Notes from Tuesday's visit. The customer supplies builders of end-of-line packing machines. These builders can't find people to stack cartons, and have no floor for a fence. They want a six-axis collaborative robot arm for palletizing, complete with carton gripper and mounting, to fit into their machines: 4,000 a year.

**Work.** Reach is 1300 mm. It carries 10.95 kg at the gripper anywhere in that reach, moving or waiting. Cartons measure about 205 × 270 × 160 mm and can only be held by their tops. They must go under a rack beam for their full 205 mm depth, with 150 mm free above them. A power cut must not drop one. With cartons up to 5 kg the base swings at 100°/s. Every joint but the elbow turns at least 300° each way, so that programs needn't unwind. Places repeat within ±0.1 mm, since some builders will fit other tools.

**Fitting in.** Existing machines take four M8 bolts and two 8 mm pins on a 170 mm circle. The new pedestal has four M10 threads on 180 × 170 mm. Both must work. The tool face is ISO 9409-1-50-4-M6, with an eight-pin M8 socket. Supply is 48 V, 615 W on average, and air at 5 bar through a DN 7.2 quick coupling. Two fitters lift it into place, so everything together stays under 45 kg.

**Surroundings.** Packing halls full of card dust: IP54. People work beside it, so ISO 10218-1 applies and the arm must feel contact at the tool.

**Money.** The works cost should stay near €9,000.

**Us.** We cast and machine light alloys and assemble electronics. We have no furnace to heat treat castings, so that goes outside, and dense circuit boards must be routed by hand.

**Design reasoning**

**What the carton asks of each joint**

The worst pose is the arm stretched out level. The links are 612.7 and 571.55 mm, and the wrist adds 119.85, which puts the tool axis 1304 mm from the shoulder.

The rack beam decides the gripper. With the cups under the wrist, cups, plate and wrist stand 36 + 8 + 117 + 56 = 217 mm above the carton, and only 150 is free. So the cups sit 200 mm to one side. Only the gripper's head then goes under the beam, 36 + 8 + 68 = 112 mm to the top of its ejectors. The price is leverage. The carton alone loads the shoulder with 10.95 × 9.81 × 1.504 = 162 Nm, the elbow with 96 and wrist 1 with 34. With links and gripper I estimate 303, 152 and 41 Nm.

**Links that pass each other**

With both links in one plane, the elbow stops when the tubes meet. I put them side by side, 136.7 mm apart, which leaves 38.7 mm between a Ø110 upper tube and a Ø86 forearm. The tubes then let the elbow fold 165° each way, but far backward bends may throw the air conduit out of its forks. So the controller lets the elbow fold only forward, from straight to 165°, which still covers every distance in reach.

Both tubes are extruded 6061. The shoulder's 433 Nm peak bends the upper tube's thinned end (Ø110 outside, Ø103 inside) with 433,000 / 30,200 = 14 MPa, so strength isn't the problem. Carbon fibre could save only part of a 1.4 kg tube, and the cost aim rules it out. Turned ends are bonded in over 25 mm. A rib in the tube enters a notch in each end and sets the axes parallel.

**One joint, three sizes**

Six different joints would mean six sets of tools and six boards to route by hand. I draw one joint in three sizes: large for base and shoulder, medium for the elbow, small for the wrists.

Planetary gears are cheaper, but 3 arcminutes of backlash are 1.1 mm at full reach, against ±0.1 allowed. Strain wave gears with 200 and 202 teeth give 101:1, and bring a crossed roller bearing that takes the tilt. Motor peaks of 6, 3 and 1.2 Nm, times 101 at 75% efficiency, give 454, 227 and 91 Nm. The gears allow 433, 204 and 70 Nm repeatedly, and 281, 140 and 51 on average.

- Base: it lifts nothing. Accelerating the carton at 2.5 m/s² takes 10.95 × 2.5 × 1.5 = 41 Nm, plus the links' share.
- Shoulder and elbow: 303 and 152 Nm lie under the peaks but 8 to 9% over the averages.
- Wrist 1: 41 Nm, inside its average.
- Wrist 2: the hanging carton gives 10.95 × 9.81 × 0.2 = 21 Nm.
- Wrist 3: its axis is upright while a carton hangs, so it only accelerates the load.

An absolute encoder reads each output. One count of 19 bits is 0.016 mm at full reach.

**Holding without power**

A spring-applied disc brake would lengthen every joint. Instead a 2 mm steel star sits on the motor shaft between friction washers, and a sprung pin drops between its six lobes when a 2 W solenoid loses power. In the large joint the star slips at 4.1 Nm, or about 410 at the output, just under the gear's peak. The price is slack: up to one lobe pitch, 60° at the motor, is 0.6° at the joint, and the cups can sink about 16 mm from the shoulder alone.

**Wires inside, air outside**

Wires along the outside would snag, and slip rings cost money in six places. The joints are hollow, and the wires simply twist. Shoulder and elbow at rated torque and full speed need (588 + 440) W / 0.75 / 48 V = 28.6 A, so each pole has two AWG14 wires as far as the elbow. They are tied on both sides of each joint.

The air hose doesn't fit. A wrist's mouth is 9 mm wide, and the power bundle and a 6 mm hose need 10.4 side by side. So the hose runs in a strapped conduit, clamped only at its ends, with two open forks beside the elbow so that the whole length shares the bend.

**Castings, seams and lids**

A housing milled from solid starts as a block of nearly 11 kg, and no cutter reaches the room round the stator cup. A pressure die's steel core couldn't be drawn out of it either. Gravity casting in A356 round a sand core makes that room, and most walls can stay at 4 mm or less. The T6 treatment goes outside before machining. The seats of gear, stator and bearing are then bored in one chucking, which keeps them in line. The elbow bend is made the same way.

Large and medium seams close with V clamps, two screws each. The Ø90 wrists use six radial M3 screws. A PTFE ring and a stretched rubber band cover each turning seam. Lids are moulded PC-ABS on foam cord.

**Foot and riser**

The foot carries the existing M8 pattern. For the new pedestal a milled 45 mm riser block joins that pattern to the M10 one, and its back face carries the air coupling.

**Tool end and gripper**

A three-spoke 7075 flexure behind the tool face carries six strain gauge bridges, enough for three forces and three torques.

One shared ejector would lose all cups at the first leak, so each of the four cups has its own. At -0.6 bar a cup with a 48 mm mouth holds about 108 N; four hold some 430 N against the carton's 107. Four vacuum switches in series allow the lift only when every cup grips. The valve is normally open, so a power cut leaves the vacuum on.

**Bought in**

Gears, motors, bearings, seals, solenoids, encoders, ejectors, cups, valve, conduit parts and the safety scanner are bought.

**Building and mending it**

Each joint is built and tested on the bench: motor, gear and output flange from one side, then brake, encoders and board from the lid side. The arm then goes up from the foot, and wires are plugged and tied as each seam closes. Lids and then bands come next, and gripper and hose last. With a lid off, a knob on the brake pin frees that joint by hand; support the arm first. The output encoder's ring unscrews, so brake and gear can come apart.

**Check against the brief**

- Reach 1300 mm: met, 1304.
- 10.95 kg anywhere: moving through full reach, within the gears' peaks by estimate, to be tested. Lifting at 2.5 m/s² adds up to a quarter, which makes 380 and 191 Nm against 433 and 204. The elbow's 6% rest on estimated masses, so the parts must be weighed, and the controller must lift more gently if they are heavier. Waiting there: on the brake pins, by estimate, to be tested. Held by the motors, shoulder and elbow would exceed their average ratings, so in each wait the controller lowers both joints onto their pins and switches the motors off. A gear at rest may carry up to its peak, and 303 and 152 Nm lie under 433 and 204. The stars slip at about 410 and 2 × 101 = 202 Nm, a third above the load. That counts on a friction of about 0.18 at the star, and its spread with wear and oil must be worked out before release. In the slack of both joints the cups sink up to 16 + 9 = 25 mm, and the path must leave that room below.
- Under the beam: met by the rigid parts, 112 mm of 150, and for the full depth, as the carton begins 200 - 102.5 = 97.5 mm from the tool axis and the wrist ends at 46; the small hoses are to be tested.
- Power cut: missed until the reserve and the tank named here are sized. At rest the carton is held while the air stays up. In motion it is to be tested, since the brakes may stop the arm harder than the 2.5 m/s² that the heaviest carton is held to. The control box needs a reserve that keeps the 48 V up until the drives have ramped to rest. If the air fails, the carton falls, and a power cut can stop the compressor too. An air tank in the machine's supply line, with a non-return valve and a pressure switch, must give the arm time to set it down, and the reserve must last as long; the size of both is to be worked out.
- 100°/s with 5 kg: the base drive is rated for 120°/s; to be tested with a carton. The heaviest are held to 2.5 m/s² at the cups.
- 300° each way: missed, by the air hose. The joints turn 360°, but near the ends I estimate hose bends of 10 to 12 mm radius where 18 is usual. In the elbow's conduit it is about 60 where 77 is usual. Longer loops and a longer conduit must bring every bend up to the usual radius; their lengths and ways are to be worked out. Such loops hang lower, so whether they clear the beam and the stacked cartons is to be tested.
- ±0.1 mm: to be tested.
- Both mounting patterns, tool face and tool socket: met, with four M8 and two 8 mm pins on 170 mm, four M10 on 180 × 170, four M6 on 50 mm, and eight contacts. Air at 5 bar: the ejectors are rated for it, but the loss in 3.6 m of hose with a 4 mm bore is to be worked out. Air coupling: met with the riser. Where the foot stands straight on an existing machine, the coupling would have no place, so a bracket bent from 2 mm steel comes in the box. It takes the washer's place under one M8 bolt, which still enters the machine by 35 - 22 - 2 = 11 mm, and turns up behind the foot to carry the coupling. The hose loop can hang below the riser's underside, and without the riser below the foot, so pedestal and machine need room behind them.
- Under 45 kg: met for what is drawn, 33.5 + 3.4 + 1.55 + 0.7 + 0.2 = 39.4 by estimate, for arm, riser, gripper, dress pack and a carton's own card. Control box, reserve, scanner, tank and bracket aren't in it. Whether "everything together" means them too must be asked of the customer; 5.6 kg are left.
- 48 V: met, the motors are rated for it. 615 W on average: to be tested; the controller slows the path when large joints work together.
- IP54: missed at the four vacuum switches, whose JST PA plugs are open to dust and splashes; sealed plugs must replace them. The rest is to be tested.
- ISO 10218-1 and contact sensing: to be tested; the circuits are there, but have had no safety assessment or calibration. The heaviest carton alone puts 107 N and 21 Nm on the force sensor, so contact sensing with heavy cartons is in doubt. So the controller subtracts the carton's weight and inertia, and a safety scanner, which comes with the arm and is fixed to the machine, slows the arm when someone comes near; that adds to the works cost. How near and how slow, the safety assessment must set.
- €9,000: not costed. One joint design, cast housings, aluminium tubes and pin brakes serve it; the scanner, the control box's reserve and the air tank count against it.
- 4,000 a year: not shown. It means 24,000 joints, and the capacity of foundry, machines and benches must be worked out for them.

**Changes still to come**

The control box's reserve, the air tank, the longer hose loops and conduit, and the vacuum switches' sealed plugs are still to be worked out, and the model that follows has none of them. Without them a carton could still fall or hit someone. They, the spread of the brake stars' friction and the safety assessment hold up its release. The coupling's bracket and the scanner are chosen, but the model doesn't show them either.

design.py (build123d, millimetres) builds the pieces and their assembly, and ends with product, the parts list, where each made piece names the folder of its shop programs. Part 1 of 3:

FILE: design.py
"""Six-axis collaborative arm of 1300 reach on a riser block, with a dress pack and an offset vacuum gripper."""
import math
from types import SimpleNamespace as Sizes

from build123d import *


# ---------------------------------------------------------------- axes and pose
SHOULDER_HEIGHT = 180.7  # mounting face to J2
UPPER_ARM, FOREARM = 612.7, 571.55  # J2 to J3, J3 to J4
WRIST_1, WRIST_2, WRIST_3 = 174.15, 119.85, 116.55  # J1 to J5 sideways, J4 to J6, J5 to the tool face
FOREARM_SIDE = 39.3  # J1 to the forearm's centre plane
LEAN, DROOP = 1.5, 9
CELL_TURN = 25  # riser, foot and gripper stand square to the cell
ELBOW_FOLD = 165  # the elbow's drive turns 360 each way, but beyond this wrist 1 meets the shoulder
RATIO = 101  # 200 teeth on the fixed flexspline, 202 on the output ring

# ---------------------------------------------------------------- fits and threads
SLIP, BOND, PRESS, SEAT = 0.07, 0.06, 0.04, 0.01  # off a pilot, off a bonded shaft, onto a pressed one, onto a k5 journal
DOWEL_FIT, RING_PLAY = 0.02, 0.02  # a dowel's holes are reamed so much under and over; round a bearing's outer ring
GEAR_PILOT, GEAR_RECESS, GEAR_FIT = 1, 1.6, 0.015  # the adapter plate's pilot in the flexspline's brim centres the wave generator
LEAD_IN, BREAK = 0.5, 0.3
FINE, RUN_OUT = 0.5, 1.2  # the pitch of lock rings and encoder hubs; a lock ring's counterbore over the end of the shaft's thread
PITCH = {3: 0.5, 4: 0.7, 5: 0.8, 6: 1, 8: 1.25}
CLEAR = {3: 3.4, 4: 4.5, 5: 5.5, 6: 6.6, 8: 8.5, 10: 11}
COUNTERBORE = {3: 6, 4: 7.5, 5: 9, 10: 18}
CAP_HEAD = {3: (5.5, 2.5), 4: (7, 3), 5: (8.5, 4), 6: (10, 5), 8: (13, 6)}  # ISO 4762: head, key
SUNK_HEAD = 6.72  # ISO 10642 M3

# ---------------------------------------------------------------- what all joints share
WALL, END_WALL, CUP_WALL, RIB = 4, 6, 3.5, 8  # castings: usual wall, port's end, stator cup, ribs under the pillars
RIB_STOCK, BOSS_GAP = 1, 0.8  # milled off the ribs and the bearing's boss; from that boss to the brake
PORT_UNDER = 0.5  # a port's radius is this much less than its barrel's
BAND_T, WEAR_LIP, WEAR_LAP, WEAR_DEPTH, WEAR_WALL = 1.5, 1, 0.7, 3, 1.5  # flat ring; wear ring: seen, under the band, in the mouth
BAND_GRIP, LIP_GRIP = 1.8, 0.9  # flat rings and seal lips are this much under the diameter that they grip
VEE_TIP, VEE_ANGLE, SPIGOT = 2.9, 15, 3  # clamp flanges and their pilot
CLAMP_OPEN = 3  # a second counterbore opens the screw's seat outward
CLAMP_W, CLAMP_GAP, CLAMP_SEAT, CLAMP_INSET, CLAMP_PLAY, CLAMP_TAP = 11, 1.5, 7, 5.8, 0.5, 9
COLLAR, RADIAL_Z, RADIAL_COUNT, RADIAL_TAP = 4, -0.5, 6, 7.5  # screwed seams of the wrists
GEAR_COUNT, OUTPUT_COUNT, ORING_CORD = 12, 16, 1  # the gear's two screw circles and its seals
SLOTS, POLES, AIR_GAP, LEAD_WINDOW = 18, 16, 0.5, 10  # motor
MOTOR_DOWEL, STATOR_PIN, STATOR_KEYWAY = (3, 8), (3, 6), (3.1, 1.5)  # they clock the adapter plate and the stator
SNAP_PLAY, SNAP_GAP, SNAP_ROOM = 0.1, 3, 2.5  # snap ring: in its groove, between its ends, from the front bearing to the shaft's seal
TUBE_FIT, TUBE_MOUTH, SEAL_LEAD, SEAL_CREST = 0.02, 1.5, 15, 0.2  # cable tube: onto its thin end, the flange's bell mouth; its cone's angle, and how far it tops the seal's track
WASHER_T, STAR_T, FLAT_DEPTH, ENCODER_T, ENCODER_W = 1, 2, 0.8, 2, 3  # brake stack
SPRING_PILOT, SPANNER_DEPTH = 1, 2  # the brake's seat goes on into the lock ring, and centres the disc spring while it is still free
OUTPUT_RING_T, SHIM_T, SHIM_RANGE = 2.5, 0.8, 0.7  # the shim under the output encoder's ring is chosen up to so much thinner or thicker
LOBES, LOBE_W, LOBE_PAST, PIN_D, PIN_STROKE, SPANNER_HOLE = 6, 6, 1.5, 5, 3, 2.5
SOLENOID_D, SOLENOID_H, SOLENOID_NOSE, SOLENOID_PITCH, ARMATURE, TAIL = 13, 16, 10, 0.75, 7, 2
PLATE_T, PILLAR_H, PILLAR_AF, PILLAR_TAP, BOARD_T, NOTCH_W = 3, 8, 5, 6.5, 1.6, 14
GUARD_T, GUARD_W, GUARD_DROP, GUARD_TIE, GUARD_PLAY = 2.5, 18, 5, 15, 0.15  # wire guard: below the brake plate; its tie above the board
CAP_WALL, CAP_LIFT, CAP_H, CAP_BOSS, CAP_PEG, CAP_SCREW = 2, 0.5, 7.3, 4.6, 2, (2, 6)  # tube cap
CAP_SCREWS, CAP_PEGS, CAP_POST, CAP_POST_ANGLE, CAP_TIE = (45, 225), (135, 315), (2.4, 6, 7), 135, 10.5
READER_T, READER_ANGLES, MOTOR_READER, POLE_PAIRS = 1, (0, 90), (4.4, 6.5), 32  # reader chips; the output ring's master track
MEGA_FIT = Sizes(width=13, height=8, peg=3, tail=26, draw=11)  # a lying Mega-Fit 2x2: its axis above the board; from its middle to its peg and to the plug's tail; the pull that frees it
LID_BEAD, LID_PROUD, LID_FOOT, LID_CROWN = 3.4, 1, 1.4, 4.4  # the side wall stands in by FOOT below and CROWN on top
LID_INSET, LID_RECESS, LID_SINK, LID_FLOOR, LID_BOSS, LID_DRAFT = 9, 6.4, 4.9, 2, 9.6, 0.7
LID_GAP, LID_SPIGOT, LID_PLAY = 0.3, (1.2, 1.5), 0.0065  # the lid bears on its pillars, clear of the rim; its spigot enters the bored mouth, with this share of play
LID_CORD, LID_GROOVE = (2.2, 2.6), (2.2, 1.8)  # foam cord, squeezed 0.8 or 31%, which is more than the pillars' stack can stray


def joint_sizes(**given):
    """A joint's sizes, with its stack worked out along z from the output seam toward the lid; the port faces +x."""
    j = Sizes(**given)
    j.r = j.d / 2
    j.under_band = j.d - 2 * BAND_T
    j.mouth = j.band / 2 + WEAR_LIP
    j.face = 0 if j.clamped else -j.band / 2
    j.spline_top = j.gear_z + j.spline_w
    j.roller_top = j.spline_top + j.roller_w
    j.gear_top = j.roller_top + j.brim_w
    j.web_z = j.gear_top + 1 + j.bearing.w
    j.bearing_z = j.web_z - j.bearing.w
    j.groove_z = j.bearing_z - j.snap_ring.t - SNAP_PLAY
    j.seal_top = j.bearing_z - SNAP_ROOM
    j.web_top = j.web_z + j.web
    j.core_z = j.web_z - j.coil_recess + 1 + j.end_turns
    j.collar_z = max(j.core_z - 2, j.web_z + 1)
    j.core_top = j.core_z + j.stack
    j.ceiling = j.core_top + j.end_turns + 1
    j.brake_z = j.ceiling + j.bearing.w + 3.5
    j.star_z = j.brake_z + 2 * WASHER_T
    j.plate_z = j.star_z + STAR_T + 1
    j.lock_z = j.star_z + STAR_T + 2 * WASHER_T + j.spring.fitted
    j.stop_z = j.lock_z + SPRING_PILOT
    j.thread = j.brake_seat - 2
    j.flats = j.brake_seat - 2 * FLAT_DEPTH
    j.board_z = j.plate_z + PLATE_T + PILLAR_H
    j.encoder_z = j.board_z - READER_T - AIR_GAP - ENCODER_T
    j.ring_z = j.board_z - READER_T - j.reader.gap - OUTPUT_RING_T
    j.lid_pillar = round(j.top - LID_SINK - LID_FLOOR - j.board_z - BOARD_T)
    j.pillar_r = j.r - LID_INSET
    j.deck_r = j.r - WALL - 1.3
    j.land = j.wall - 0.5
    j.rib_r = j.r - (2.5 if j.clamped else 3)  # the ribs end well outside the lid's milled mouth, or inside it, and leave no fin
    j.guard_r = j.stator_d / 2 - 0.7
    j.pin_r = j.lock_d / 2 + 7.5
    j.stator_pin_z = j.web_top + 5
    j.dowel_angle = j.gear_start + 165
    j.tube_d = j.tube_seal[0]
    j.track_bore, j.track_top = j.support.bore, j.gear_z + j.track_w
    j.hub_thread, j.hub_d = j.support.bore + 1, j.support.bore + 3
    j.board_top = j.board_z + BOARD_T
    j.cap_bore = j.tube_bore - 1
    j.cap_screw_r, j.cap_peg_r = j.support.d / 2 + 3.2, j.support.d / 2 + 2.2
    j.spanner_r = (j.thread + j.output_ring_d + 1) / 4
    j.tracks = (j.lock_d / 2 - ENCODER_W / 2, POLE_PAIRS * j.reader.pole / math.pi - j.reader.apart / 2)
    return j


def sockets(port_power, tube_power, port_bus, tube_bus, motor, brake, tool=None):
    """A drive board's sockets: kind, x, y. A Mega-Fit lies on its side and faces the x axis."""
    return {"J1": port_power, "J2": tube_power, "J3": ("GH 2", *port_bus), "J4": ("GH 2", *tube_bus), "J5": motor, "J6": ("PH 2", *brake),
            **({"J7": ("XH 2", *tool)} if tool else {})}


def bearing(name, bore, d, w, grams):
    return Sizes(name=name, bore=bore, d=d, w=w, grams=grams)


B6808, B6806 = bearing("6808", 40, 52, 7, 33), bearing("6806", 30, 42, 7, 26)
B6705, B6704 = bearing("6705", 25, 32, 4, 7), bearing("6704", 20, 27, 4, 6)
B6702, B6701 = bearing("6702", 15, 21, 4, 3.5), bearing("6701", 12, 18, 4, 3)

# rated and peak are the gears' limits for average and for repeated torque; at 75% efficiency the motors give 454, 227 and 91 Nm.
# Each brake slips just under its gear's peak. reader: a two-track chip, its pole width, the tracks' distance, its size and its air gap.
LARGE = joint_sizes(
    name="Large", d=151, band=13, port_z=88, port_x=88, top=175, blend=8,
    rim=(8, 29, 42), lid_edge=7, lid_wall=2.6, lid_angles=(30, 90, 150, 210, 270, 330),  # rim: below the lid's top at the port, the side, the back
    wall=WALL, clamped=True, lip=126, neck=118, pilot=86, throat=82, dowel=(5, 10), dowel_r=50,
    frame=32, gear_d=142, gear_pcd=132, spline_d=110, spline_pcd=100, cup_d=82, brim_d=118, o_rings=(86, 121),
    gear_z=11, spline_w=14, roller_w=25, brim_w=4, web=10, hub_w=7, seal_w=5,
    screw=5, gear_screw=45, gear_start=15, output_screw=30,
    spring=Sizes(t=0.8, free=2.15, fitted=1.3),  # 520 N: the star slips at 4.1 Nm, 413 Nm at the joint
    stator_d=110, stator_bore=66, stack=32, end_turns=8, coil_recess=0, rotor_seat=45, cam_seat=38, shaft_bore=29, brake_seat=36, lock_d=54,
    bearing=B6808, support=B6704, tube_bore=17, tube_seal=(25, 32, 4), lead_angle=120, brake_angle=240,
    snap_ring=Sizes(groove=39, t=1.5, wide=2.3), track_w=17,  # WR 40 and IR 20 x 25 x 17
    output_ring_d=44.5, reader=Sizes(name="iC-MU200", pole=2, apart=4, size=7, gap=0.5),
    rated=281, peak=433, speed=120, motor="3.7 Nm, peak 6 Nm", amps=15, capacitors=6, wire=16,
    bulk=((-26, 2), (-24, 18), (-10, 26), (-62, -6)),  # the DC link's electrolytic capacitors
    sockets=sockets(("Mega-Fit", 40, 33), ("Mega-Fit", 23, -28), (54, 19), (8, -27), ("MR30", -41, 0), (-3, -48)),
    grams=Sizes(spline=460, inner=720, outer=1130, flex=240, wave=370, stator=1050, rotor=380, track=23, snap_ring=3.4))
MEDIUM = joint_sizes(
    name="Medium", d=118, band=13, port_z=68.5, port_x=68.5, top=140, blend=5,
    rim=(8.5, 27, 37), lid_edge=6, lid_wall=2.2, lid_angles=(45, 135, 225, 315),
    wall=WALL, clamped=True, lip=93, neck=87, pilot=62, throat=58, dowel=(4, 10), dowel_r=37,
    frame=25, gear_d=110, gear_pcd=102, spline_d=85, spline_pcd=77, cup_d=63, brim_d=90, o_rings=(66, 92),
    gear_z=9, spline_w=10, roller_w=21, brim_w=3, web=9, hub_w=6, seal_w=5,
    screw=4, gear_screw=40, gear_start=0, output_screw=20,
    spring=Sizes(t=0.7, free=1.75, fitted=1.1),  # 320 N, 2 Nm, 203 Nm at the joint
    stator_d=85, stator_bore=50, stack=25, end_turns=6, coil_recess=5, rotor_seat=35, cam_seat=29, shaft_bore=20, brake_seat=26, lock_d=44,
    bearing=B6806, support=B6702, tube_bore=13, tube_seal=(18, 24, 3), lead_angle=90, brake_angle=270,
    snap_ring=Sizes(groove=29.2, t=1.5, wide=2.3), track_w=16,  # WR 30 and IR 15 x 18 x 16
    output_ring_d=34, reader=Sizes(name="iC-MU150", pole=1.5, apart=3.6, size=5, gap=0.5),
    rated=140, peak=204, speed=180, motor="1.85 Nm, peak 3 Nm", amps=12, capacitors=4, wire=18,
    bulk=((-15, 20), (-14, -35), (-45, 5)),
    sockets=sockets(("Mega-Fit", 21, 29), ("Micro-Fit", 26, -17), (42, 19), (14, -17), ("MR30", -30, 9), (16, -38)),
    grams=Sizes(spline=170, inner=330, outer=550, flex=115, wave=145, stator=540, rotor=160, track=9.5, snap_ring=2.6))
SMALL = joint_sizes(
    name="Small", d=90, band=10, port_z=62, port_x=WRIST_2 - 62, top=118, blend=10,
    rim=(7.5, 29, 39), lid_edge=5, lid_wall=2.2, lid_angles=(60, 180, 300),
    wall=3.2, clamped=False, pilot=80, throat=66, dowel=(3, 8), dowel_r=36.5,
    frame=17, gear_d=80, gear_pcd=74, spline_d=60, spline_pcd=54, cup_d=43, brim_d=64, o_rings=(46, 66),
    gear_z=3, spline_w=6.5, roller_w=17, brim_w=2.5, web=7, hub_w=6, seal_w=4,
    screw=3, gear_screw=30, gear_start=15, output_screw=16,
    spring=Sizes(t=0.5, free=1.3, fitted=0.8),  # 126 N, 0.66 Nm, 67 Nm at the joint
    stator_d=60, stator_bore=36, stack=18, end_turns=5, coil_recess=0, rotor_seat=28, cam_seat=24, shaft_bore=17, brake_seat=22, lock_d=38,
    bearing=B6705, support=B6701, tube_bore=10, tube_seal=(15, 21, 3), lead_angle=120, brake_angle=240,
    snap_ring=Sizes(groove=24.2, t=1.2, wide=1.75), track_w=12,  # WR 25 and IR 12 x 15 x 12
    output_ring_d=29, reader=Sizes(name="iC-MU", pole=1.28, apart=3.6, size=5, gap=0.4),
    rated=51, peak=70, speed=180, motor="0.7 Nm, peak 1.2 Nm", amps=5, capacitors=2, wire=20,
    bulk=((19, 0),),
    sockets=sockets(("Micro-Fit", 20.5, 19), ("Micro-Fit", 21, -18), (30.3, 15.2), (10.5, -17), ("VH 3", -22, 13), (0, -33), (9, -25)),
    grams=Sizes(spline=65, inner=140, outer=250, flex=55, wave=55, stator=210, rotor=50, track=6, snap_ring=1.3))
LONG_PORT = WRIST_1 - FOREARM_SIDE - SMALL.port_z  # wrist 2 has a longer port than wrists 1 and 3

# ---------------------------------------------------------------- riser and foot
RISER, RISER_H, RISER_BORE, RISER_BOLTS, RISER_TAP = (210, 200), 45, 130, (180, 170), 14
FOOT_D, FOOT_SKIRT, FOOT_CONE, FOOT_H = 190, 21, 80, SHOULDER_HEIGHT - LARGE.port_z
FOOT_PCD, FOOT_DOWEL, FOOT_SLOT = 170, (8, 16), 9
POCKET_Z, POCKET_R = 22, 9
FOOT_ROOM, COVER_D, COVER_T, COVER_PCD, COVER_RECESS, COVER_TAP = 139, 158, 2, 151, 4, 7
COVER_SEAL, CORD, COVER_GROOVE = 142, 1.5, (2, 1.2)  # an O-ring inside the cover's screws, squeezed 20%
INLET_Z, INLET_THREAD, INLET_PITCH, INLET_FACE, INLET_SPOT, INLET_TAP = 18, 20, 1.5, 91, 28, 12
MOUNT, MOUNT_H, MOUNT_R = 19, 5, 56  # cable tie mounts in the foot and the tubes
EARTH_R, EARTH_TAP = 50, 7  # earth screw under the foot's deck

# ---------------------------------------------------------------- tubes and elbow bend
BEND_LEG = LARGE.port_x + LARGE.port_z - MEDIUM.port_z - FOREARM_SIDE
BEND_R, BEND_WALL = 60, 3.2
UPPER = Sizes(d=110, wall=4, seat=103, span=UPPER_ARM - LARGE.port_x - MEDIUM.port_x)
FORE = Sizes(d=86, wall=2, seat=83, span=FOREARM - BEND_LEG - SMALL.port_x)
SLEEVE, SLEEVE_WALL, SLEEVE_BOND = 25, 2.5, 0.1  # bonded length of an end in its tube
KEY_W, KEY_NOSE, KEY_PLAY = 8, 6, 0.1  # a rib extruded in the tube enters a notch in each end's nose, and sets the axes parallel
SHOULDER_FLARE = Sizes(joint=LARGE, tube=UPPER, brim=10, cone=29, blend=12, length=36, key=0)
ELBOW_COLLAR = Sizes(joint=MEDIUM, tube=UPPER, brim=9, cone=16, blend=10, length=20, key=0)
FOREARM_FLARE = Sizes(joint=MEDIUM, tube=FORE, brim=9.5, cone=22, blend=8, length=28, key=0)
WRIST_COLLAR = Sizes(joint=SMALL, tube=FORE, brim=7, cone=11, blend=8, length=14, key=180)
UPPER.length = UPPER.span - SHOULDER_FLARE.length - ELBOW_COLLAR.length
FORE.length = FORE.span - FOREARM_FLARE.length - WRIST_COLLAR.length

# ---------------------------------------------------------------- tool end: z = 0 at the seam of J6, the tool face below
TOOL_FACE, TOOL_RIM, TOOL_EDGE = SMALL.port_z - WRIST_3, -48, 2
ISO_REGISTER, ISO_RECESS, ISO_DEPTH, ISO_PCD, ISO_PIN, ISO_TAP, ISO_PLAY = 63, 31.5, 6.2, 50, 6, 8.5, 0.04  # ISO 9409-1-50-4-M6
ISO_PIN_HOLE = ISO_PIN + 0.01  # the standard's 6 H7
SENSOR_Z, SENSOR_T, SENSOR_D, SENSOR_RIM, SENSOR_HUB, SENSOR_PILOT = -30, 6, 84, 50, 34, 10
SPOKE_W, SPOKE_END, SPOKE_SLOT, SPOKE_ROOT, GAUGE_R, GAUGE = 9, 32, 5, 2.2, 20.5, (4, 3.6, 0.3)  # the gauges lie next to the hub
SENSOR_PCD, HUB_PCD, SENSOR_TAP, HUB_TAP, HUB_DOWEL = 75, 23, 7.5, 7.5, (4, 10)
FLANGE_T, FLANGE_GAP, FLANGE_GROOVE = 7, 0.3, (80.8, 2.5)  # the flange floats in a 80 x 2 O-ring
TOOL_BOARD_D, TOOL_BOARD_HOLE, TOOL_PILLAR_R, TOOL_PILLARS = 65, 11, 29, (30, 150, 270)
TOOL_POST, TOOL_POST_H = (0, -12), 12  # the wires from wrist 3 are tied to it
GAUGE_SOCKETS = ((11.5, 3.5), (-11.5, 3.5), (-11.5, -2.5), (-11.5, -8.5), (11.5, -8.5), (11.5, -2.5))
TOOL_SOCKETS = {"J1": ("XH 2", 10, -24), "J2": ("GH 2", -10, -24), "J3": ("GH 8", 0, 11),  # power, bus, tool socket, then the six gauges
                **{f"J{4 + k}": ("SH 4", *place) for k, place in enumerate(GAUGE_SOCKETS)}}
TOOL_PINS = ("ANALOG_2", "ANALOG_3", "IN_1", "IN_0", "+24V", "OUT_1", "OUT_0", "GND")  # the M8 socket
SOCKET_Z, SOCKET_FACE, SOCKET_FLAT, SOCKET_THREAD, SOCKET_PITCH, SOCKET_NOTCH = -16.5, 41.5, 16, 8, 0.5, 22

# ---------------------------------------------------------------- gripper: z = 0 at the tool face
SPACER_D, SPACER_H, SPACER_BORE, SPACER_SPIGOT = 70, 55, 25, 5
CARRIER_PINS, SPACER_PIN = (180, 270), 7  # two dowels, so that the plate fits one way only; their depth in the spacer
SPACER_POCKETS, SPACER_POCKET_PCD, SPACER_POCKET = (0, 180, 270), 47, (14, 39)  # drilled from the robot's side, they keep the gripper at 1.55 kg
CARRIER_T, CARRIER_HEAD, OFFSET, CARRIER_CORNER = 8, (160, 130), 200, 10
CARRIER_WINDOWS, CARRIER_EAR = ((80, 66, 30), (OFFSET + 5, 114, 32)), (-14, 50, 82)  # windows: centre, length, width; the valve's ear: from, to, out
CUP_GRID, CUP_D, CUP_H, EJECTOR_D, EJECTOR_H, EJECTOR_THREAD = (60, 64), 52, 36, 22, 68, 12
BUMPER_D, BUMPER_L, BUMPER_RISE, BUMPER_BITE = 38, 164, 6, 12
VALVE_AT, VALVE, VALVE_HOLES, UNION_NUT = (18, 60), (50, 36, 28), 36, 12
SWITCH_Z, SWITCH_SEAT, SWITCH_D, SWITCH_L = 7, 13, 12, 26  # a vacuum switch in each ejector's gauge port
EJECTOR_TOE = 30  # inlet and gauge port are turned so far toward the plate's centre line
CARTON, CARD = (205, 270, 160), 3

# ---------------------------------------------------------------- dress pack
CONDUIT, CONDUIT_D, CONDUIT_END, HOLDER_D, HOLDER_W, HOLDER_OUT, TALL_OUT = 29, 39, 25, 49, 22, 52, 82
GUIDE_D, GUIDE_BORE, GUIDE_LEG = 53, 45, 28  # the two holders next to the elbow are forks, open to the side
STRAP_W, STRAP_T, POST, POST_SOLE = 16, 0.7, 16, 2
LOCK_ANGLE, LOCK_D, LOCK_L = 65, 9, 18  # the strap's worm screw
UPPER_STRAPS, FORE_STRAPS = (192, 508), (108, 488)  # from J2 and from J3
OUTS = (HOLDER_OUT, TALL_OUT, HOLDER_OUT, HOLDER_OUT)  # from the tube to the conduit's centre
CLOCKS, SWIVELS = (-5, -30, 35, 20), (25, -20, 165, 25)  # each holder is turned round its tube, and on its post to point along the conduit
COUPLING, COUPLING_AT, COUPLING_HOLES, COUPLING_TAP = (40, 26, 14), (-60, 30), 28, 7.5  # the air coupling on the riser's back


# ================================================================ sketch and feature helpers
BASED = (Align.CENTER, Align.CENTER, Align.MIN)


class Radius(float):
    """On a corner of an outline: a fillet, where a plain number is a chamfer."""


def polar(r, angle, z=0):
    return Vector(r * math.cos(math.radians(angle)), r * math.sin(math.radians(angle)), z)


def circle_of(count, start=0):
    return [start + k * 360 / count for k in range(count)]


def outline(corners):
    """A closed sketch through corners (x, y) or (x, y, chamfer or Radius)."""
    turning = sum(a[0] * b[1] - a[1] * b[0] for a, b in zip(corners, corners[1:] + corners[:1]))
    with BuildSketch() as sketch:
        Polygon(*[c[:2] for c in corners[::1 if turning > 0 else -1]], align=None)
        for x, y, size in (c for c in corners if len(c) == 3):
            corner = sketch.vertices().sort_by_distance((x, y, 0))[0]
            (fillet if isinstance(size, Radius) else chamfer)(corner, size)
    return sketch.sketch


def section(corners):
    """Half the section of a round piece, from corners (diameter, z), ready to revolve about z."""
    return Plane.XZ * outline([(c[0] / 2, *c[1:]) for c in corners])


def holes(r, angles, d, z0, z1, at=Location()):
    """Cuts holes along z, on a circle of radius r, in the part that is being built."""
    with Locations(*[at * Pos(polar(r, a, min(z0, z1))) for a in angles]):
        Cylinder(d / 2, abs(z1 - z0), align=BASED, mode=Mode.SUBTRACT)


def radial(r, angle, z):
    """A place on a round face, with its z pointing outward."""
    return Rot(0, 0, angle) * Pos(r, 0, z) * Rot(0, 90, 0)


def turned(corners):
    with BuildPart() as piece:
        revolve(section(corners))
    return piece.part


def ring(bore, d, z0, z1, edge=None):
    return [(*c, edge) if edge else c for c in [(bore, z0), (d, z0), (d, z1), (bore, z1)]]


# ================================================================ seams: z = 0 in the middle of the band, the port below, its mate above
RADIAL_ANGLES = circle_of(RADIAL_COUNT, 30)


def vee_height(j, d):
    return VEE_TIP + (j.lip - d) / 2 * math.tan(math.radians(VEE_ANGLE))


def plug_end(j):
    """The outside of what enters a port, from the pilot's end up to the band's edge."""
    if j.clamped:
        return [(j.pilot - SLIP, -SPIGOT, LEAD_IN), (j.pilot - SLIP, 0), (j.lip, 0, BREAK), (j.lip, VEE_TIP), (j.neck, vee_height(j, j.neck)), (j.neck, j.band / 2)]
    return [(j.pilot - SLIP, j.face, LEAD_IN), (j.pilot - SLIP, j.band / 2)]


def port_section(j):
    """The machined nose of a port: a clamp flange, or a collar for radial screws."""
    root = [(j.throat, -j.band / 2 - 1)]
    if j.clamped:
        return root + [(j.neck, -j.band / 2 - 1), (j.neck, -vee_height(j, j.neck)), (j.lip, -VEE_TIP), (j.lip, 0, BREAK),
                       (j.pilot, 0, LEAD_IN), (j.pilot, -SPIGOT - 1), (j.throat, -SPIGOT - 1)]
    return root + [(j.under_band, -j.band / 2 - 1), (j.under_band, COLLAR, BREAK), (j.pilot, COLLAR, LEAD_IN), (j.pilot, j.face), (j.throat, j.face)]


def dowel_hole(j, way, at=Location()):
    holes(j.dowel_r, [0], j.dowel[0] + way * DOWEL_FIT, j.face, j.face + way * (j.dowel[1] / 2 + (way > 0) * 0.5), at)


def port_holes(j, at=Location()):
    """Dowel hole and countersunk radial holes of a port, in the part that is being built."""
    dowel_hole(j, -1, at)
    if not j.clamped:
        countersink = turned([(0, -WALL), (CLEAR[3], -WALL), (CLEAR[3], (CLEAR[3] - SUNK_HEAD) / 2), (SUNK_HEAD + 2, 1), (0, 1)])
        with Locations(*[at * radial(j.under_band / 2, a, RADIAL_Z) for a in RADIAL_ANGLES]):
            add(countersink, mode=Mode.SUBTRACT)


def plug_holes(j):
    """Dowel hole and radial threads of what enters a port."""
    dowel_hole(j, 1)
    if not j.clamped:
        with Locations(*[radial(j.pilot / 2 - RADIAL_TAP, a, RADIAL_Z) for a in RADIAL_ANGLES]):
            Cylinder(1.5, RADIAL_TAP + 1, align=BASED, mode=Mode.SUBTRACT)


def clamp_section(j):
    bore, floor = j.neck + 2 * CLAMP_PLAY, j.lip + 2 * CLAMP_PLAY
    side = [(floor, vee_height(j, floor)), (bore, vee_height(j, bore)), (bore, CLAMP_W / 2, BREAK), (j.under_band, CLAMP_W / 2, BREAK)]
    return side + [(c[0], -c[1], *c[2:]) for c in reversed(side)]


def clamp_screw_x(j):
    return j.under_band / 2 - CLAMP_INSET


def make_clamp_half(j):
    """Half a V clamp: one end is counterbored and the other tapped, so two alike make a pair."""
    with BuildPart() as half:
        revolve(section(clamp_section(j)), revolution_arc=180)
        split(bisect_by=Plane.ZX.offset(CLAMP_GAP))
        along_y = Rot(-90, 0, 0)
        holes(clamp_screw_x(j), [0], CLEAR[5], 0, CLAMP_SEAT, along_y)
        for x in (clamp_screw_x(j), clamp_screw_x(j) + CLAMP_OPEN):
            holes(x, [0], COUNTERBORE[5], CLAMP_SEAT, j.r, along_y)
        holes(clamp_screw_x(j), [180], 5, 0, CLAMP_GAP + CLAMP_TAP, along_y)
    return half.part


def flat_ring_section(j):
    bore = j.under_band - BAND_GRIP
    return [(bore, -j.band / 2), (j.d, -j.band / 2, Radius(0.5)), (j.d, j.band / 2, Radius(0.5)), (bore, j.band / 2)]


def make_flat_ring(j):
    # The bore is as moulded and the outside as it lies stretched on
    return turned(flat_ring_section(j))


def wear_ring_section(j):
    """It slips into the housing's mouth, and the closed seam keeps it there."""
    bore, seat, edge = j.gear_d + 0.4, j.gear_d + 2 * WEAR_WALL - SLIP, j.band / 2
    return [(bore, edge - WEAR_LAP), (j.under_band - 0.2, edge - WEAR_LAP), (j.under_band - 0.2, edge + 0.1), (j.d - 0.6, edge + 0.1), (j.d - 0.6, j.mouth),
            (seat, j.mouth), (seat, j.mouth + WEAR_DEPTH - 0.3, BREAK), (bore, j.mouth + WEAR_DEPTH - 0.3)]


def make_wear_ring(j):
    return turned(wear_ring_section(j))


# ================================================================ housing and lid
def port_frame(j, port_x=None):
    return Pos(port_x or j.port_x, 0, j.port_z) * Rot(0, 90, 0)


def rim_points(j, lift=0):
    """The rim seen from the side: an arc that falls from the port to the back."""
    return [(x, j.top - drop + lift) for x, drop in zip((j.r + 3, 0, -j.r - 3), j.rim)]


def above_rim(j, lift=0, reach=None):
    """All that lies on the lid's side of the rim."""
    reach = reach or j.d
    front, middle, back = rim_points(j, lift)
    with BuildPart() as beyond:
        with BuildSketch(Plane.XZ):
            with BuildLine():
                ThreePointArc(front, middle, back)
                Polyline(back, (-reach, back[1]), (-reach, j.top + reach), (reach, j.top + reach), (reach, front[1]), front)
            make_face()
        extrude(amount=reach, both=True)
    return beyond.part


def housing_skin(j, port_x, stock=0):
    """Barrel and port with the blend between them, and stock on their three ends."""
    run_out = 2 * j.blend
    with BuildPart() as skin:
        with Locations((0, 0, -run_out)):
            Cylinder(j.r, j.top + 2 * run_out, rotation=(0, 0, 180), align=BASED)
        with Locations(Pos(0, 0, j.port_z) * Rot(0, 90, 0)):
            Cylinder(j.r - PORT_UNDER, port_x + run_out, align=BASED)
        fillet(skin.edges().filter_by(GeomType.BSPLINE), j.blend)
        split(bisect_by=Plane.XY.offset(j.mouth - stock))
        split(bisect_by=Plane.YZ.offset(port_x - j.band / 2 + stock), keep=Keep.BOTTOM)
        add(above_rim(j, stock), mode=Mode.SUBTRACT)
    return skin.part


def housing_room(j, port_x):
    """The cored room: the port, the wire channel round the stator cup, and the space under the lid."""
    end = port_x - j.band / 2 - END_WALL
    keel = max(RIB, 2 * math.sqrt(max(j.r ** 2 - (end - 5) ** 2, 0)))  # metal fills what would be less than 5 of sand
    cup, boss, roof, crown = j.stator_d + 2 * CUP_WALL, j.bearing.d + 2 * WALL, j.ceiling + WALL, j.brake_z - BOSS_GAP + RIB_STOCK
    with BuildPart() as room:
        with Locations(Pos(0, 0, j.port_z) * Rot(0, 90, 0)):
            Cylinder(j.r - PORT_UNDER - j.wall, end, align=BASED)
        Box(2 * port_x, keel, j.web_top - 1, align=BASED, mode=Mode.SUBTRACT)
        with Locations(Pos(0, 0, j.port_z) * Rot(0, 90, 0)):
            Cylinder(j.throat / 2, port_x + j.band, align=BASED)
        Cylinder(j.r - j.wall, j.top, rotation=(0, 0, 180), align=BASED)
        revolve(section([(0, 0), (j.d, 0), (j.d, j.web_top), (cup, j.web_top, Radius(1.5)), (cup, roof, Radius(3)),
                         (boss, roof, Radius(2)), (boss, crown), (0, crown)]), mode=Mode.SUBTRACT)
        with Locations(*[Rot(0, 0, a) * Pos(cup / 2 - 1.5, 0, j.web_z) for a in j.lid_angles]):
            Box(j.rib_r - cup / 2 + 1.5, RIB, j.plate_z + RIB_STOCK - j.web_z, align=(Align.MIN, Align.CENTER, Align.MIN), mode=Mode.SUBTRACT)
    return room.part


def housing_bores(j):
    """From the mouth inward: wear ring, gear, stator, end turns, rear bearing, shaft."""
    b, wear = j.bearing, j.gear_d + 2 * WEAR_WALL
    return [(wear + 2 * BREAK, j.mouth), (wear, j.mouth + BREAK), (wear, j.mouth + WEAR_DEPTH), (j.gear_d, j.mouth + WEAR_DEPTH, LEAD_IN), (j.gear_d, j.web_z),
            (j.stator_d + BOND, j.web_z, LEAD_IN), (j.stator_d + BOND, j.core_top), (j.stator_d - 3, j.core_top), (j.stator_d - 3, j.ceiling),
            (b.d + RING_PLAY, j.ceiling, LEAD_IN), (b.d + RING_PLAY, j.ceiling + b.w + 1), (b.bore + 2, j.ceiling + b.w + 1), (b.bore + 2, j.brake_z)]


def milled_seats(j):
    """Diameter and floor of the lid's mouth, which ends in the brake plate's seat on the ribs, and of the cut over the bearing's boss."""
    return (j.d - 2 * j.land, j.plate_z), (j.bearing.d + 3 * WALL, j.brake_z - BOSS_GAP)


def stator_pin_place(j):
    """On the stator's cup, facing the port."""
    return radial(j.stator_d / 2 + CUP_WALL, 0, j.stator_pin_z)


def make_housing(j, port_x=None):
    port_x = port_x or j.port_x
    port = port_frame(j, port_x)
    with BuildPart() as housing:
        add(housing_skin(j, port_x))
        add(housing_room(j, port_x), mode=Mode.SUBTRACT)
        add(port * turned(port_section(j)))
        revolve(section([(0, j.mouth), *housing_bores(j), (0, j.brake_z)]), mode=Mode.SUBTRACT)
        for d, z in milled_seats(j):
            holes(0, [0], d, z, j.top)
        holes(j.gear_pcd / 2, circle_of(GEAR_COUNT, j.gear_start), j.screw, j.web_z, j.web_top + 1)
        holes(j.gear_pcd / 2, [j.dowel_angle], MOTOR_DOWEL[0] - DOWEL_FIT, j.web_z, j.web_z + MOTOR_DOWEL[1] / 2)
        holes(0, [0], STATOR_PIN[0] - DOWEL_FIT, 1, -CUP_WALL - 1, stator_pin_place(j))
        holes(j.pillar_r, j.lid_angles, 3, j.plate_z, j.plate_z - PILLAR_TAP)
        holes(j.stator_d / 2 + 2, [j.lead_angle], LEAD_WINDOW, j.core_top + 1, j.brake_z)
        port_holes(j, port)
    return housing.part


def lid_side(j, z):
    """Diameter of the lid's side wall at height z."""
    return j.d - 2 * (LID_CROWN + (LID_FOOT - LID_CROWN) * (j.top - z) / j.rim[2])


def lid_dome(j, inset=0):
    low, high = j.top - j.rim[2] - 3, j.top - inset
    return turned([(0, low), (lid_side(j, low) - 2 * inset, low), (lid_side(j, high) - 2 * inset, high, Radius(j.lid_edge - inset)), (0, high)])


def lid_notches(j, width, z):
    """Round each screw, and from there out through the lid's edge."""
    with BuildSketch(Plane.XY.offset(z)) as notches:
        with Locations(*[Rot(0, 0, a) * Pos(j.pillar_r + LID_BOSS / 2, 0) for a in j.lid_angles]):
            SlotCenterToCenter(LID_BOSS, width)
    return notches.sketch


def make_lid(j):
    low = j.top - j.rim[2] - 3
    lean = (j.top - low) * math.tan(math.radians(LID_DRAFT))
    bead_d, groove_d, floor = j.d + 2 * LID_PROUD, j.d - j.land, j.top - LID_SINK
    spigot_d = j.d - 2 * j.land - round(LID_PLAY * j.d, 1)
    bore = spigot_d - 2 * LID_SPIGOT[0] + lean
    with BuildPart() as bead:
        revolve(section([(0, low), (bead_d + lean, low), (bead_d - lean, j.top), (0, j.top)]))
        add(above_rim(j, LID_BEAD), mode=Mode.SUBTRACT)
    with BuildPart() as groove:
        revolve(section(ring(groove_d - LID_GROOVE[0], groove_d + LID_GROOVE[0], low, j.top)))
        add(above_rim(j, LID_GROOVE[1]), mode=Mode.SUBTRACT)
    with BuildPart() as spigot:
        Cylinder(spigot_d / 2, j.top, align=BASED)
        add(above_rim(j, -LID_SPIGOT[1]), mode=Mode.INTERSECT)
        chamfer(spigot.faces().sort_by(Axis.Z)[0].edges(), BREAK)
        add(above_rim(j, 1), mode=Mode.SUBTRACT)
    with BuildPart() as room:
        add(lid_dome(j, j.lid_wall))
        revolve(section([(0, low), (bore, low), (bore - 2 * lean, j.top), (0, j.top)]), mode=Mode.INTERSECT)
        extrude(lid_notches(j, LID_BOSS, floor - LID_FLOOR), LID_SINK + LID_FLOOR, taper=-2, mode=Mode.SUBTRACT)
    with BuildPart() as lid:
        add(lid_dome(j))
        add(bead.part)
        add(above_rim(j, LID_GAP), mode=Mode.INTERSECT)
        add(spigot.part)
        add(room.part, mode=Mode.SUBTRACT)
        add(groove.part, mode=Mode.SUBTRACT)
        extrude(lid_notches(j, LID_RECESS, floor), LID_SINK + 1, taper=-2, mode=Mode.SUBTRACT)
        holes(j.pillar_r, j.lid_angles, CLEAR[3], floor, floor - LID_FLOOR)
    return lid.part


def rim_height(j, x):
    front, middle, back = rim_points(j)
    arc = Edge.make_three_point_arc(front, middle, back)
    return arc.arc_center.Y - math.sqrt(arc.radius ** 2 - (x - arc.arc_center.X) ** 2)


def make_lid_seal(j):
    """A ring of foam cord on the rim, at its free height."""
    d = j.d - j.land
    with BuildPart() as seal:
        revolve(section(ring(d - LID_CORD[0], d + LID_CORD[0], j.port_z, j.top)))
        add(above_rim(j), mode=Mode.INTERSECT)
        add(above_rim(j, LID_CORD[1]), mode=Mode.SUBTRACT)
    return seal.part


# ================================================================ the joint's turned and stamped pieces
OUTPUT_ANGLES = circle_of(OUTPUT_COUNT, 180 / OUTPUT_COUNT)


def output_seat(j):
    return j.face + j.screw + 0.5


def output_flange_section(j):
    top, hub, recess, seat = j.gear_z + 2, j.gear_z - j.hub_w, j.cup_d - 8, j.track_bore + TUBE_FIT - PRESS
    outside = plug_end(j) + ([(j.lip, j.band / 2), (j.lip, top, BREAK)] if j.clamped else [])
    return [(seat, hub, Radius(TUBE_MOUTH)), (recess, hub), (recess, outside[0][1], BREAK), *outside,
            (j.spline_d, top, LEAD_IN), (j.spline_d, j.gear_z), (seat, j.gear_z, BREAK)]


def make_output_flange(j):
    with BuildPart() as flange:
        revolve(section(output_flange_section(j)))
        holes(j.spline_pcd / 2, OUTPUT_ANGLES, CLEAR[j.screw], j.face, j.gear_z)
        holes(j.spline_pcd / 2, OUTPUT_ANGLES, COUNTERBORE[j.screw], j.face, output_seat(j))
        plug_holes(j)
    return flange.part


def hub_thread(j):
    """From and to of the thread that draws the output encoder's ring onto its shim."""
    return j.ring_z + 1, j.ring_z + 3.5


def tube_thread(j):
    """The cable tube's thread is long enough for the thinnest shim."""
    start, end = hub_thread(j)
    return start - SHIM_RANGE, end


def cable_tube_section(j):
    """Pressed through the seal's track into the output flange; its tip centres the encoder ring and runs in the cap's bearing.
    Its shank passes the seal without touching, and a cone lifts the lip onto the track."""
    start, end, foot = j.gear_z - j.hub_w + TUBE_MOUTH, j.board_top + CAP_LIFT + j.support.w, j.track_bore + TUBE_FIT
    seat, nose, tip = j.ring_z - SHIM_T, hub_thread(j)[1], j.support.bore - RING_PLAY
    crest, shank, cone = j.tube_d + SEAL_CREST, math.floor(j.tube_d - LIP_GRIP), j.track_top + 1.5
    lead = (crest - shank) / 2 / math.tan(math.radians(SEAL_LEAD))
    return [(j.tube_bore, start, Radius(0.6)), (foot, start, BREAK), (foot, j.track_top), (crest, j.track_top), (crest, cone, Radius(3)), (shank, cone + lead), (shank, seat, 0.1),
            (j.hub_thread, seat), (j.hub_thread, nose, BREAK), (tip, nose), (tip, end, BREAK), (j.tube_bore, end, Radius(0.5))]


def make_cable_tube(j):
    return turned(cable_tube_section(j))


def adapter_section(j):
    """The front bearing is bonded in it, and takes the wave generator's thrust both ways. Its pilot enters the gear."""
    b, hub, pilot = j.bearing, j.seal_top - j.seal_w, j.gear_top - GEAR_PILOT
    return [(b.d, hub, LEAD_IN), (b.d + 6, hub, LEAD_IN), (b.d + 6, pilot), (j.brim_d - GEAR_FIT, pilot, BREAK), (j.brim_d - GEAR_FIT, j.gear_top),
            (j.gear_d - SLIP, j.gear_top), (j.gear_d - SLIP, j.web_z, LEAD_IN),
            (b.d + RING_PLAY, j.web_z, LEAD_IN), (b.d + RING_PLAY, j.bearing_z), (b.d - 2.5, j.bearing_z), (b.d - 2.5, j.seal_top), (b.d, j.seal_top)]


def recess_sizes(j):
    """Bore and diameter of the groove in the adapter plate that takes the end turns of the elbow's long stator"""
    return j.stator_bore - 1, j.stator_d


def make_adapter_plate(j):
    with BuildPart() as plate:
        revolve(section(adapter_section(j)))
        if j.coil_recess:
            revolve(section(ring(*recess_sizes(j), j.web_z - j.coil_recess, j.web_z)), mode=Mode.SUBTRACT)
        holes(j.gear_pcd / 2, circle_of(GEAR_COUNT, j.gear_start), CLEAR[j.screw], j.gear_top, j.web_z)
        holes(j.gear_pcd / 2, [j.dowel_angle], MOTOR_DOWEL[0] + 0.1, j.gear_top, j.web_z)
    return plate.part


def shaft_thread(j):
    """From and to of the lock ring's fine thread."""
    return j.stop_z + 1, j.encoder_z - 1


def motor_shaft_section(j):
    """The front bearing is caught between its shoulder and a snap ring, so it can shift 0.1 at most."""
    b, (_, seal_d, seal_w), groove = j.bearing, j.tube_seal, j.snap_ring.groove
    start, cam, end, shoulder = j.gear_z + 1, j.spline_top + 2, shaft_thread(j)[1], b.bore + 2.4
    return [(seal_d, start, BREAK), (j.cam_seat + PRESS, start, BREAK), (j.cam_seat + PRESS, cam), (b.bore + SEAT, cam, 0.2),
            (b.bore + SEAT, j.groove_z), (groove, j.groove_z), (groove, j.bearing_z), (b.bore + SEAT, j.bearing_z), (b.bore + SEAT, j.web_z),
            (shoulder, j.web_z), (shoulder, j.collar_z, Radius(0.6)), (j.rotor_seat + 2, j.collar_z), (j.rotor_seat + 2, j.core_z), (j.rotor_seat - BOND, j.core_z),
            (j.rotor_seat - BOND, j.core_top), (shoulder, j.core_top + 1), (shoulder, j.ceiling), (b.bore + SEAT, j.ceiling), (b.bore + SEAT, j.brake_z, BREAK),
            (j.brake_seat, j.brake_z), (j.brake_seat, j.stop_z, BREAK), (j.thread, j.stop_z), (j.thread, end, 0.4), (j.shaft_bore, end, BREAK),
            (j.shaft_bore, start + seal_w + 1), (seal_d, start + seal_w + 1)]


def make_motor_shaft(j):
    """Two flats key the brake's spacers, so that a slipping star can't turn the lock ring."""
    with BuildPart() as shaft:
        revolve(section(motor_shaft_section(j)))
        with Locations((0, 0, j.brake_z)), PolarLocations(j.flats / 2, 2):
            Box(j.brake_seat, j.brake_seat, j.top, align=(Align.MIN, Align.CENTER, Align.MIN), mode=Mode.SUBTRACT)
    return shaft.part


def lock_ring_section(j):
    """Tightened with threadlocker onto the shaft's shoulder, which sets the spring and the encoder's gap."""
    seat, top, floor, pilot = j.lock_d - 2 * ENCODER_W - BOND, j.encoder_z + ENCODER_T - 0.5, shaft_thread(j)[1], washer_sizes(j)[0]
    return [(pilot, j.lock_z), (j.lock_d, j.lock_z, BREAK), (j.lock_d, j.encoder_z), (seat, j.encoder_z), (seat, top, BREAK),
            (j.output_ring_d + 1, top), (j.output_ring_d + 1, floor), (j.thread, floor), (j.thread, j.stop_z + RUN_OUT), (j.thread + 0.2, j.stop_z + RUN_OUT),
            (j.thread + 0.2, j.stop_z), (pilot, j.stop_z)]


def make_lock_ring(j):
    """A straight pin socket drives it by two holes in its floor."""
    with BuildPart() as nut:
        revolve(section(lock_ring_section(j)))
        holes(j.spanner_r, circle_of(2), SPANNER_HOLE, shaft_thread(j)[1] - SPANNER_DEPTH, j.encoder_z)
    return nut.part


def washer_sizes(j):
    """Bore and diameter of the brake's friction washers and spacers."""
    return j.brake_seat + 0.2, j.lock_d - 2


def make_friction_washer(j):
    return turned(ring(*washer_sizes(j), 0, WASHER_T))


def keyed_bore(j):
    with BuildSketch() as bore:
        Circle(washer_sizes(j)[0] / 2)
        Rectangle(j.flats + 0.2, j.lock_d, mode=Mode.INTERSECT)
        fillet(bore.vertices(), 1)
    return bore.sketch


def make_brake_spacer(j):
    with BuildPart() as spacer:
        Cylinder(washer_sizes(j)[1] / 2, WASHER_T, align=BASED)
        extrude(keyed_bore(j), WASHER_T, mode=Mode.SUBTRACT)
    return spacer.part


def star_corners(j):
    root, tip = j.lock_d / 2 + 3, j.pin_r + LOBE_PAST
    lobe = [(root, -LOBE_W / 2, 2), (tip, -LOBE_W / 2, 1), (tip, LOBE_W / 2, 1), (root, LOBE_W / 2, 2)]
    return [(*tuple(Vector(x, y).rotate(Axis.Z, a))[:2], Radius(r)) for a in circle_of(LOBES) for x, y, r in lobe]


def make_brake_star(j):
    with BuildPart() as star:
        extrude(outline(star_corners(j)), STAR_T)
        holes(0, [0], washer_sizes(j)[0], 0, STAR_T)
    return star.part


def deck_sketch(j, bore, solenoid_hole, screw_hole):
    """Brake plate and drive board: a disc with notches for the port's wires and the motor's leads; each ends in a slot for a wire guard."""
    slot = GUARD_T + 2 * GUARD_PLAY
    with BuildSketch() as notch:
        with Locations((j.guard_r + GUARD_T / 2, 0)):
            SlotCenterToCenter(GUARD_W, slot, rotation=90)
            Rectangle(j.r, NOTCH_W, align=(Align.MIN, Align.CENTER))
        fillet([v for v in notch.vertices() if abs(abs(v.Y) - NOTCH_W / 2) < 0.01 and v.X < j.r], 1.2)
    with BuildSketch() as deck:
        Circle(j.deck_r)
        with Locations(*[Rot(0, 0, a) for a in (0, j.lead_angle)]):
            add(notch.sketch, mode=Mode.SUBTRACT)
        fillet([v for v in deck.vertices() if Vector(v).length > j.deck_r - 0.01], 1.5)
        Circle(bore / 2, mode=Mode.SUBTRACT)
        with Locations(polar(j.pin_r, j.brake_angle)):
            Circle(solenoid_hole / 2, mode=Mode.SUBTRACT)
        with Locations(*[polar(j.pillar_r, a) for a in j.lid_angles]):
            Circle(screw_hole / 2, mode=Mode.SUBTRACT)
    return deck.sketch


def make_brake_plate(j):
    with BuildPart() as plate:
        extrude(deck_sketch(j, j.lock_d + 2, SOLENOID_NOSE, 3.2), PLATE_T)
    return plate.part


def make_drive_board(j):
    with BuildPart() as board:
        extrude(deck_sketch(j, j.hub_d + 0.8, SOLENOID_D + 1, 3.2), BOARD_T)
        holes(j.cap_screw_r, CAP_SCREWS, CAP_SCREW[0] + 0.2, 0, BOARD_T)
        holes(j.cap_peg_r, CAP_PEGS, CAP_PEG, 0, BOARD_T)
        for kind, x, y in j.sockets.values():
            if kind == "Mega-Fit":
                holes(0, [0], 3, 0, BOARD_T, Pos(x, y - math.copysign(MEGA_FIT.peg, y)))
    return board.part


def tube_cap_section(j):
    b, roof = j.support, CAP_H - CAP_WALL
    seat, top, d = b.d - PRESS, CAP_LIFT + b.w, b.d + 2 * CAP_WALL
    return [(seat, 0, BREAK), (d + 0.3, 0), (d, CAP_H, Radius(1)), (j.cap_bore, CAP_H, Radius(0.9)), (j.cap_bore, roof, Radius(0.9)), (b.d - 2, roof), (b.d - 2, top), (seat, top)]

def make_tube_cap(j):
    """Pegged and screwed to the drive board, z = 0 on top of it. Its bearing holds the encoder ring true to the reader;
    its rounded mouth keeps the wires off the turning tube's end, and they are tied to its post."""
    with BuildPart() as cap:
        revolve(section(tube_cap_section(j)))
        with Locations(*[polar(j.cap_screw_r, a) for a in CAP_SCREWS]):
            Cone(CAP_BOSS / 2 + 0.15, CAP_BOSS / 2, CAP_H - 1.5, align=BASED)
        with Locations(*[polar(j.cap_peg_r, a) for a in CAP_PEGS]):
            Cylinder(CAP_PEG - 0.2, CAP_WALL, align=BASED)
            Cylinder((CAP_PEG - 0.05) / 2, 2 * (BOARD_T - BREAK))
        with BuildSketch(Plane.XY.offset(CAP_H - 1)), PolarLocations(j.cap_bore / 2 + CAP_POST[0] / 2 + 0.2, 1, CAP_POST_ANGLE):
            RectangleRounded(*CAP_POST[:2], 0.8)
        extrude(amount=CAP_POST[2] + 1, taper=1)
        holes(j.cap_screw_r, CAP_SCREWS, 0.85 * CAP_SCREW[0], 0, CAP_H)
    return cap.part


def make_wire_guard():
    """Stands in the slots of brake plate and board, caught between them by its shoulders; y = 0 under the plate.
    Its foot keeps the wires off the brake star, and they are tied to its neck."""
    w, board = GUARD_W / 2, PLATE_T + PILLAR_H
    neck, r = board + BOARD_T + GUARD_TIE, Radius(1)
    side = [(w, -GUARD_DROP, r), (w, PLATE_T), (w + 3, PLATE_T), (w + 3, board - GUARD_PLAY), (w, board - GUARD_PLAY), (w, neck - 2, r),
            (w - 5, neck - 2, r), (w - 5, neck + 2, r), (w - 2, neck + 2), (w - 2, neck + 3.5, r)]
    with BuildPart() as guard:
        extrude(outline(side + [(-c[0], *c[1:]) for c in reversed(side)]), GUARD_T)
    return guard.part


# ================================================================ the joint's bought units
def oring_groove(bore, z, way):
    return section(ring(bore - 0.3, bore + 2 * ORING_CORD + 0.5, z, z + way * 0.8 * ORING_CORD))


def make_circular_spline(j):
    with BuildPart() as spline:
        revolve(section(ring(j.cup_d + 0.2, j.spline_d - SLIP, j.gear_z, j.spline_top, BREAK)))
        revolve(oring_groove(j.o_rings[0], j.gear_z, 1), mode=Mode.SUBTRACT)
        holes(j.spline_pcd / 2, OUTPUT_ANGLES, CLEAR[j.screw], j.gear_z, j.spline_top)
    return spline.part


def raceway(j, d):
    """The crossed rollers' track, from below upward."""
    z, half = j.roller_top - 0.38 * j.roller_w, 0.18 * j.roller_w
    return [(d, z - half), (d + 2 * half, z), (d, z + half)]


def make_roller_inner_ring(j):
    with BuildPart() as inner:
        revolve(section([(j.cup_d + 4, j.spline_top), (j.spline_d, j.spline_top), *raceway(j, j.spline_d), (j.spline_d, j.roller_top), (j.cup_d + 4, j.roller_top)]))
        holes(j.spline_pcd / 2, OUTPUT_ANGLES, j.screw, j.spline_top, j.spline_top + 2.6 * j.screw)
    return inner.part


def make_roller_outer_ring(j):
    bore, seal = j.spline_d + 0.1, j.spline_d + 7
    with BuildPart() as outer:
        revolve(section([(seal, j.spline_top), (seal, j.spline_top + 4), (bore, j.spline_top + 4), *raceway(j, bore), (bore, j.roller_top),
                         (j.gear_d - SLIP, j.roller_top), (j.gear_d - SLIP, j.spline_top)]))
        holes(j.gear_pcd / 2, circle_of(GEAR_COUNT, j.gear_start), CLEAR[j.screw], j.spline_top, j.roller_top)
    return outer.part


def make_flexspline(j):
    """Hat shape: toothed cup, thin diaphragm and clamped brim."""
    skin, crown = 0.5, j.gear_top - GEAR_RECESS
    with BuildPart() as hat:
        revolve(section([(j.cup_d - 2 * skin, j.gear_z + 0.5), (j.cup_d, j.gear_z + 0.5), (j.cup_d, crown - skin), (j.brim_d, crown - skin), (j.brim_d, j.roller_top),
                         (j.gear_d - SLIP, j.roller_top), (j.gear_d - SLIP, j.gear_top, BREAK), (j.brim_d, j.gear_top), (j.brim_d, crown), (j.cup_d - 2 * skin, crown)]))
        revolve(oring_groove(j.o_rings[1], j.gear_top, -1), mode=Mode.SUBTRACT)
        holes(j.gear_pcd / 2, circle_of(GEAR_COUNT, j.gear_start), CLEAR[j.screw], j.roller_top, j.gear_top)
    return hat.part


def make_wave_generator(j):
    """The cam with its flexible bearing."""
    d, hub = j.cup_d - 1.1, j.cam_seat + 8
    return turned([(j.cam_seat, j.gear_z + 1), (d, j.gear_z + 1, BREAK), (d, j.spline_top, BREAK), (hub, j.spline_top), (hub, j.spline_top + 2), (j.cam_seat, j.spline_top + 2, 0.2)])


def make_lip_seal(bore, d, w):
    """The lip faces +z."""
    return turned([(bore + 1, 0), (d, 0), (d, w), (d - 2, w), (d - 2, 1.2), (bore + 2.4, 1.2), (bore + 1.6, w - 0.4), (bore - LIP_GRIP, w - 0.8), (bore - LIP_GRIP, w - 1.6)])


def make_seal_track(j):
    return turned(ring(j.track_bore, j.tube_d, j.gear_z, j.track_top, BREAK))


def make_snap_ring(j):
    s = j.snap_ring
    with BuildPart() as snap_ring:
        revolve(section(ring(s.groove, s.groove + 2 * s.wide, j.bearing_z - s.t, j.bearing_z)))
        Box(j.r, SNAP_GAP, j.top, align=(Align.MIN, Align.CENTER, Align.MIN), mode=Mode.SUBTRACT)
    return snap_ring.part


def make_stator(j):
    reach = (j.stator_d - j.stator_bore) / 2 - 4
    with BuildPart() as stator:
        revolve(section(ring(j.stator_bore, j.stator_d, j.core_z, j.core_top)))
        with BuildSketch(Plane.XY.offset(j.core_z - j.end_turns)):
            with PolarLocations(j.stator_bore / 2 + 1 + reach / 2, SLOTS, j.lead_angle):
                Trapezoid(0.85 * math.pi * (j.stator_d - 6) / SLOTS, reach, 81, rotation=90)
        extrude(amount=j.stack + 2 * j.end_turns)
        with Locations((j.stator_d / 2, 0, j.core_z)):
            Box(2 * STATOR_KEYWAY[1], STATOR_KEYWAY[0], j.stack, align=BASED, mode=Mode.SUBTRACT)
    return stator.part


def make_rotor(j):
    d = j.stator_bore - 2 * AIR_GAP
    with BuildPart() as rotor:
        revolve(section(ring(j.rotor_seat, d, j.core_z, j.core_top, BREAK)))
        with Locations((0, 0, j.core_z)), PolarLocations(d / 2, POLES):
            Box(3.5, 1, j.stack, align=BASED, mode=Mode.SUBTRACT)
    return rotor.part


def ball_track(b, play=0):
    """Where a bearing's two rings part, round the balls."""
    d, ball = b.bore + 0.38 * (b.d - b.bore) + play, 0.13 * (b.d - b.bore)
    return [(d, 0), (d, b.w / 2 - ball), (d + 2.4 * ball, b.w / 2 - ball / 2), (d + 2.4 * ball, b.w / 2 + ball / 2), (d, b.w / 2 + ball), (d, b.w)]


def make_inner_ring(b):
    return turned([(b.bore, 0, 0.2), *ball_track(b), (b.bore, b.w, 0.2)])


def make_outer_ring(b):
    return turned([(b.d, 0, 0.2), *ball_track(b, 0.08), (b.d, b.w, 0.2)])


def make_disc_spring(bore, d, t, free, fitted):
    low, high = (fitted - free) / 2, (fitted + free) / 2
    return turned([(d, low), (d, low + t), (bore, high), (bore, high - t)])


def make_wave_washer(bore, d, t, free, fitted, waves=4):
    steps = 8
    strips = [Rot(0, 0, 360 / waves * k / steps) * (Plane.XZ * Pos((bore + d) / 4, (fitted + (free - t) * math.cos(2 * math.pi * k / steps)) / 2) * Rectangle((d - bore) / 2, t))
              for k in range(steps + 1)]
    with BuildPart() as wave:
        loft(strips)
    with BuildPart() as washer, PolarLocations(0, waves):
        add(wave.part)
    return washer.part


def make_motor_encoder_ring(j):
    return turned(ring(j.lock_d - 2 * ENCODER_W, j.lock_d, j.encoder_z, j.encoder_z + ENCODER_T, 0.2))


def make_output_encoder_ring(j):
    """Magnet ring on a threaded hub with two flats: it comes off for work on the brake or the gear."""
    seat, top, pilot = j.ring_z, j.ring_z + OUTPUT_RING_T, hub_thread(j)[1] + SHIM_T
    with BuildPart() as hub:
        revolve(section([(j.hub_thread, seat), (j.output_ring_d, seat, 0.2), (j.output_ring_d, top, 0.2), (j.hub_d, top), (j.hub_d, j.board_top, 0.2),
                         (j.support.bore, j.board_top), (j.support.bore, pilot, 0.2), (j.hub_thread, pilot)]))
        with Locations((0, 0, pilot)), PolarLocations(j.hub_d / 2 - 0.5, 2):
            Box(1, j.hub_d, PILLAR_H, align=(Align.MIN, Align.CENTER, Align.MIN), mode=Mode.SUBTRACT)
    return hub.part


def make_encoder_shim(j):
    return turned(ring(j.hub_thread + SLIP, j.hub_d, j.ring_z - SHIM_T, j.ring_z))


def make_block(length, width, height):
    with BuildPart() as block:
        Box(length, width, height, align=BASED)
    return block.part


def make_brake_solenoid():
    """z = 0 on the brake plate. Its return spring is inside."""
    return turned([(PIN_D + 0.1, -PLATE_T), (SOLENOID_NOSE, -PLATE_T), (SOLENOID_NOSE, 0), (SOLENOID_D, 0), (SOLENOID_D, SOLENOID_H, LEAD_IN), (TAIL + 0.2, SOLENOID_H),
                   (TAIL + 0.2, 12), (ARMATURE + 0.2, 12), (ARMATURE + 0.2, 2), (PIN_D + 0.1, 2)])
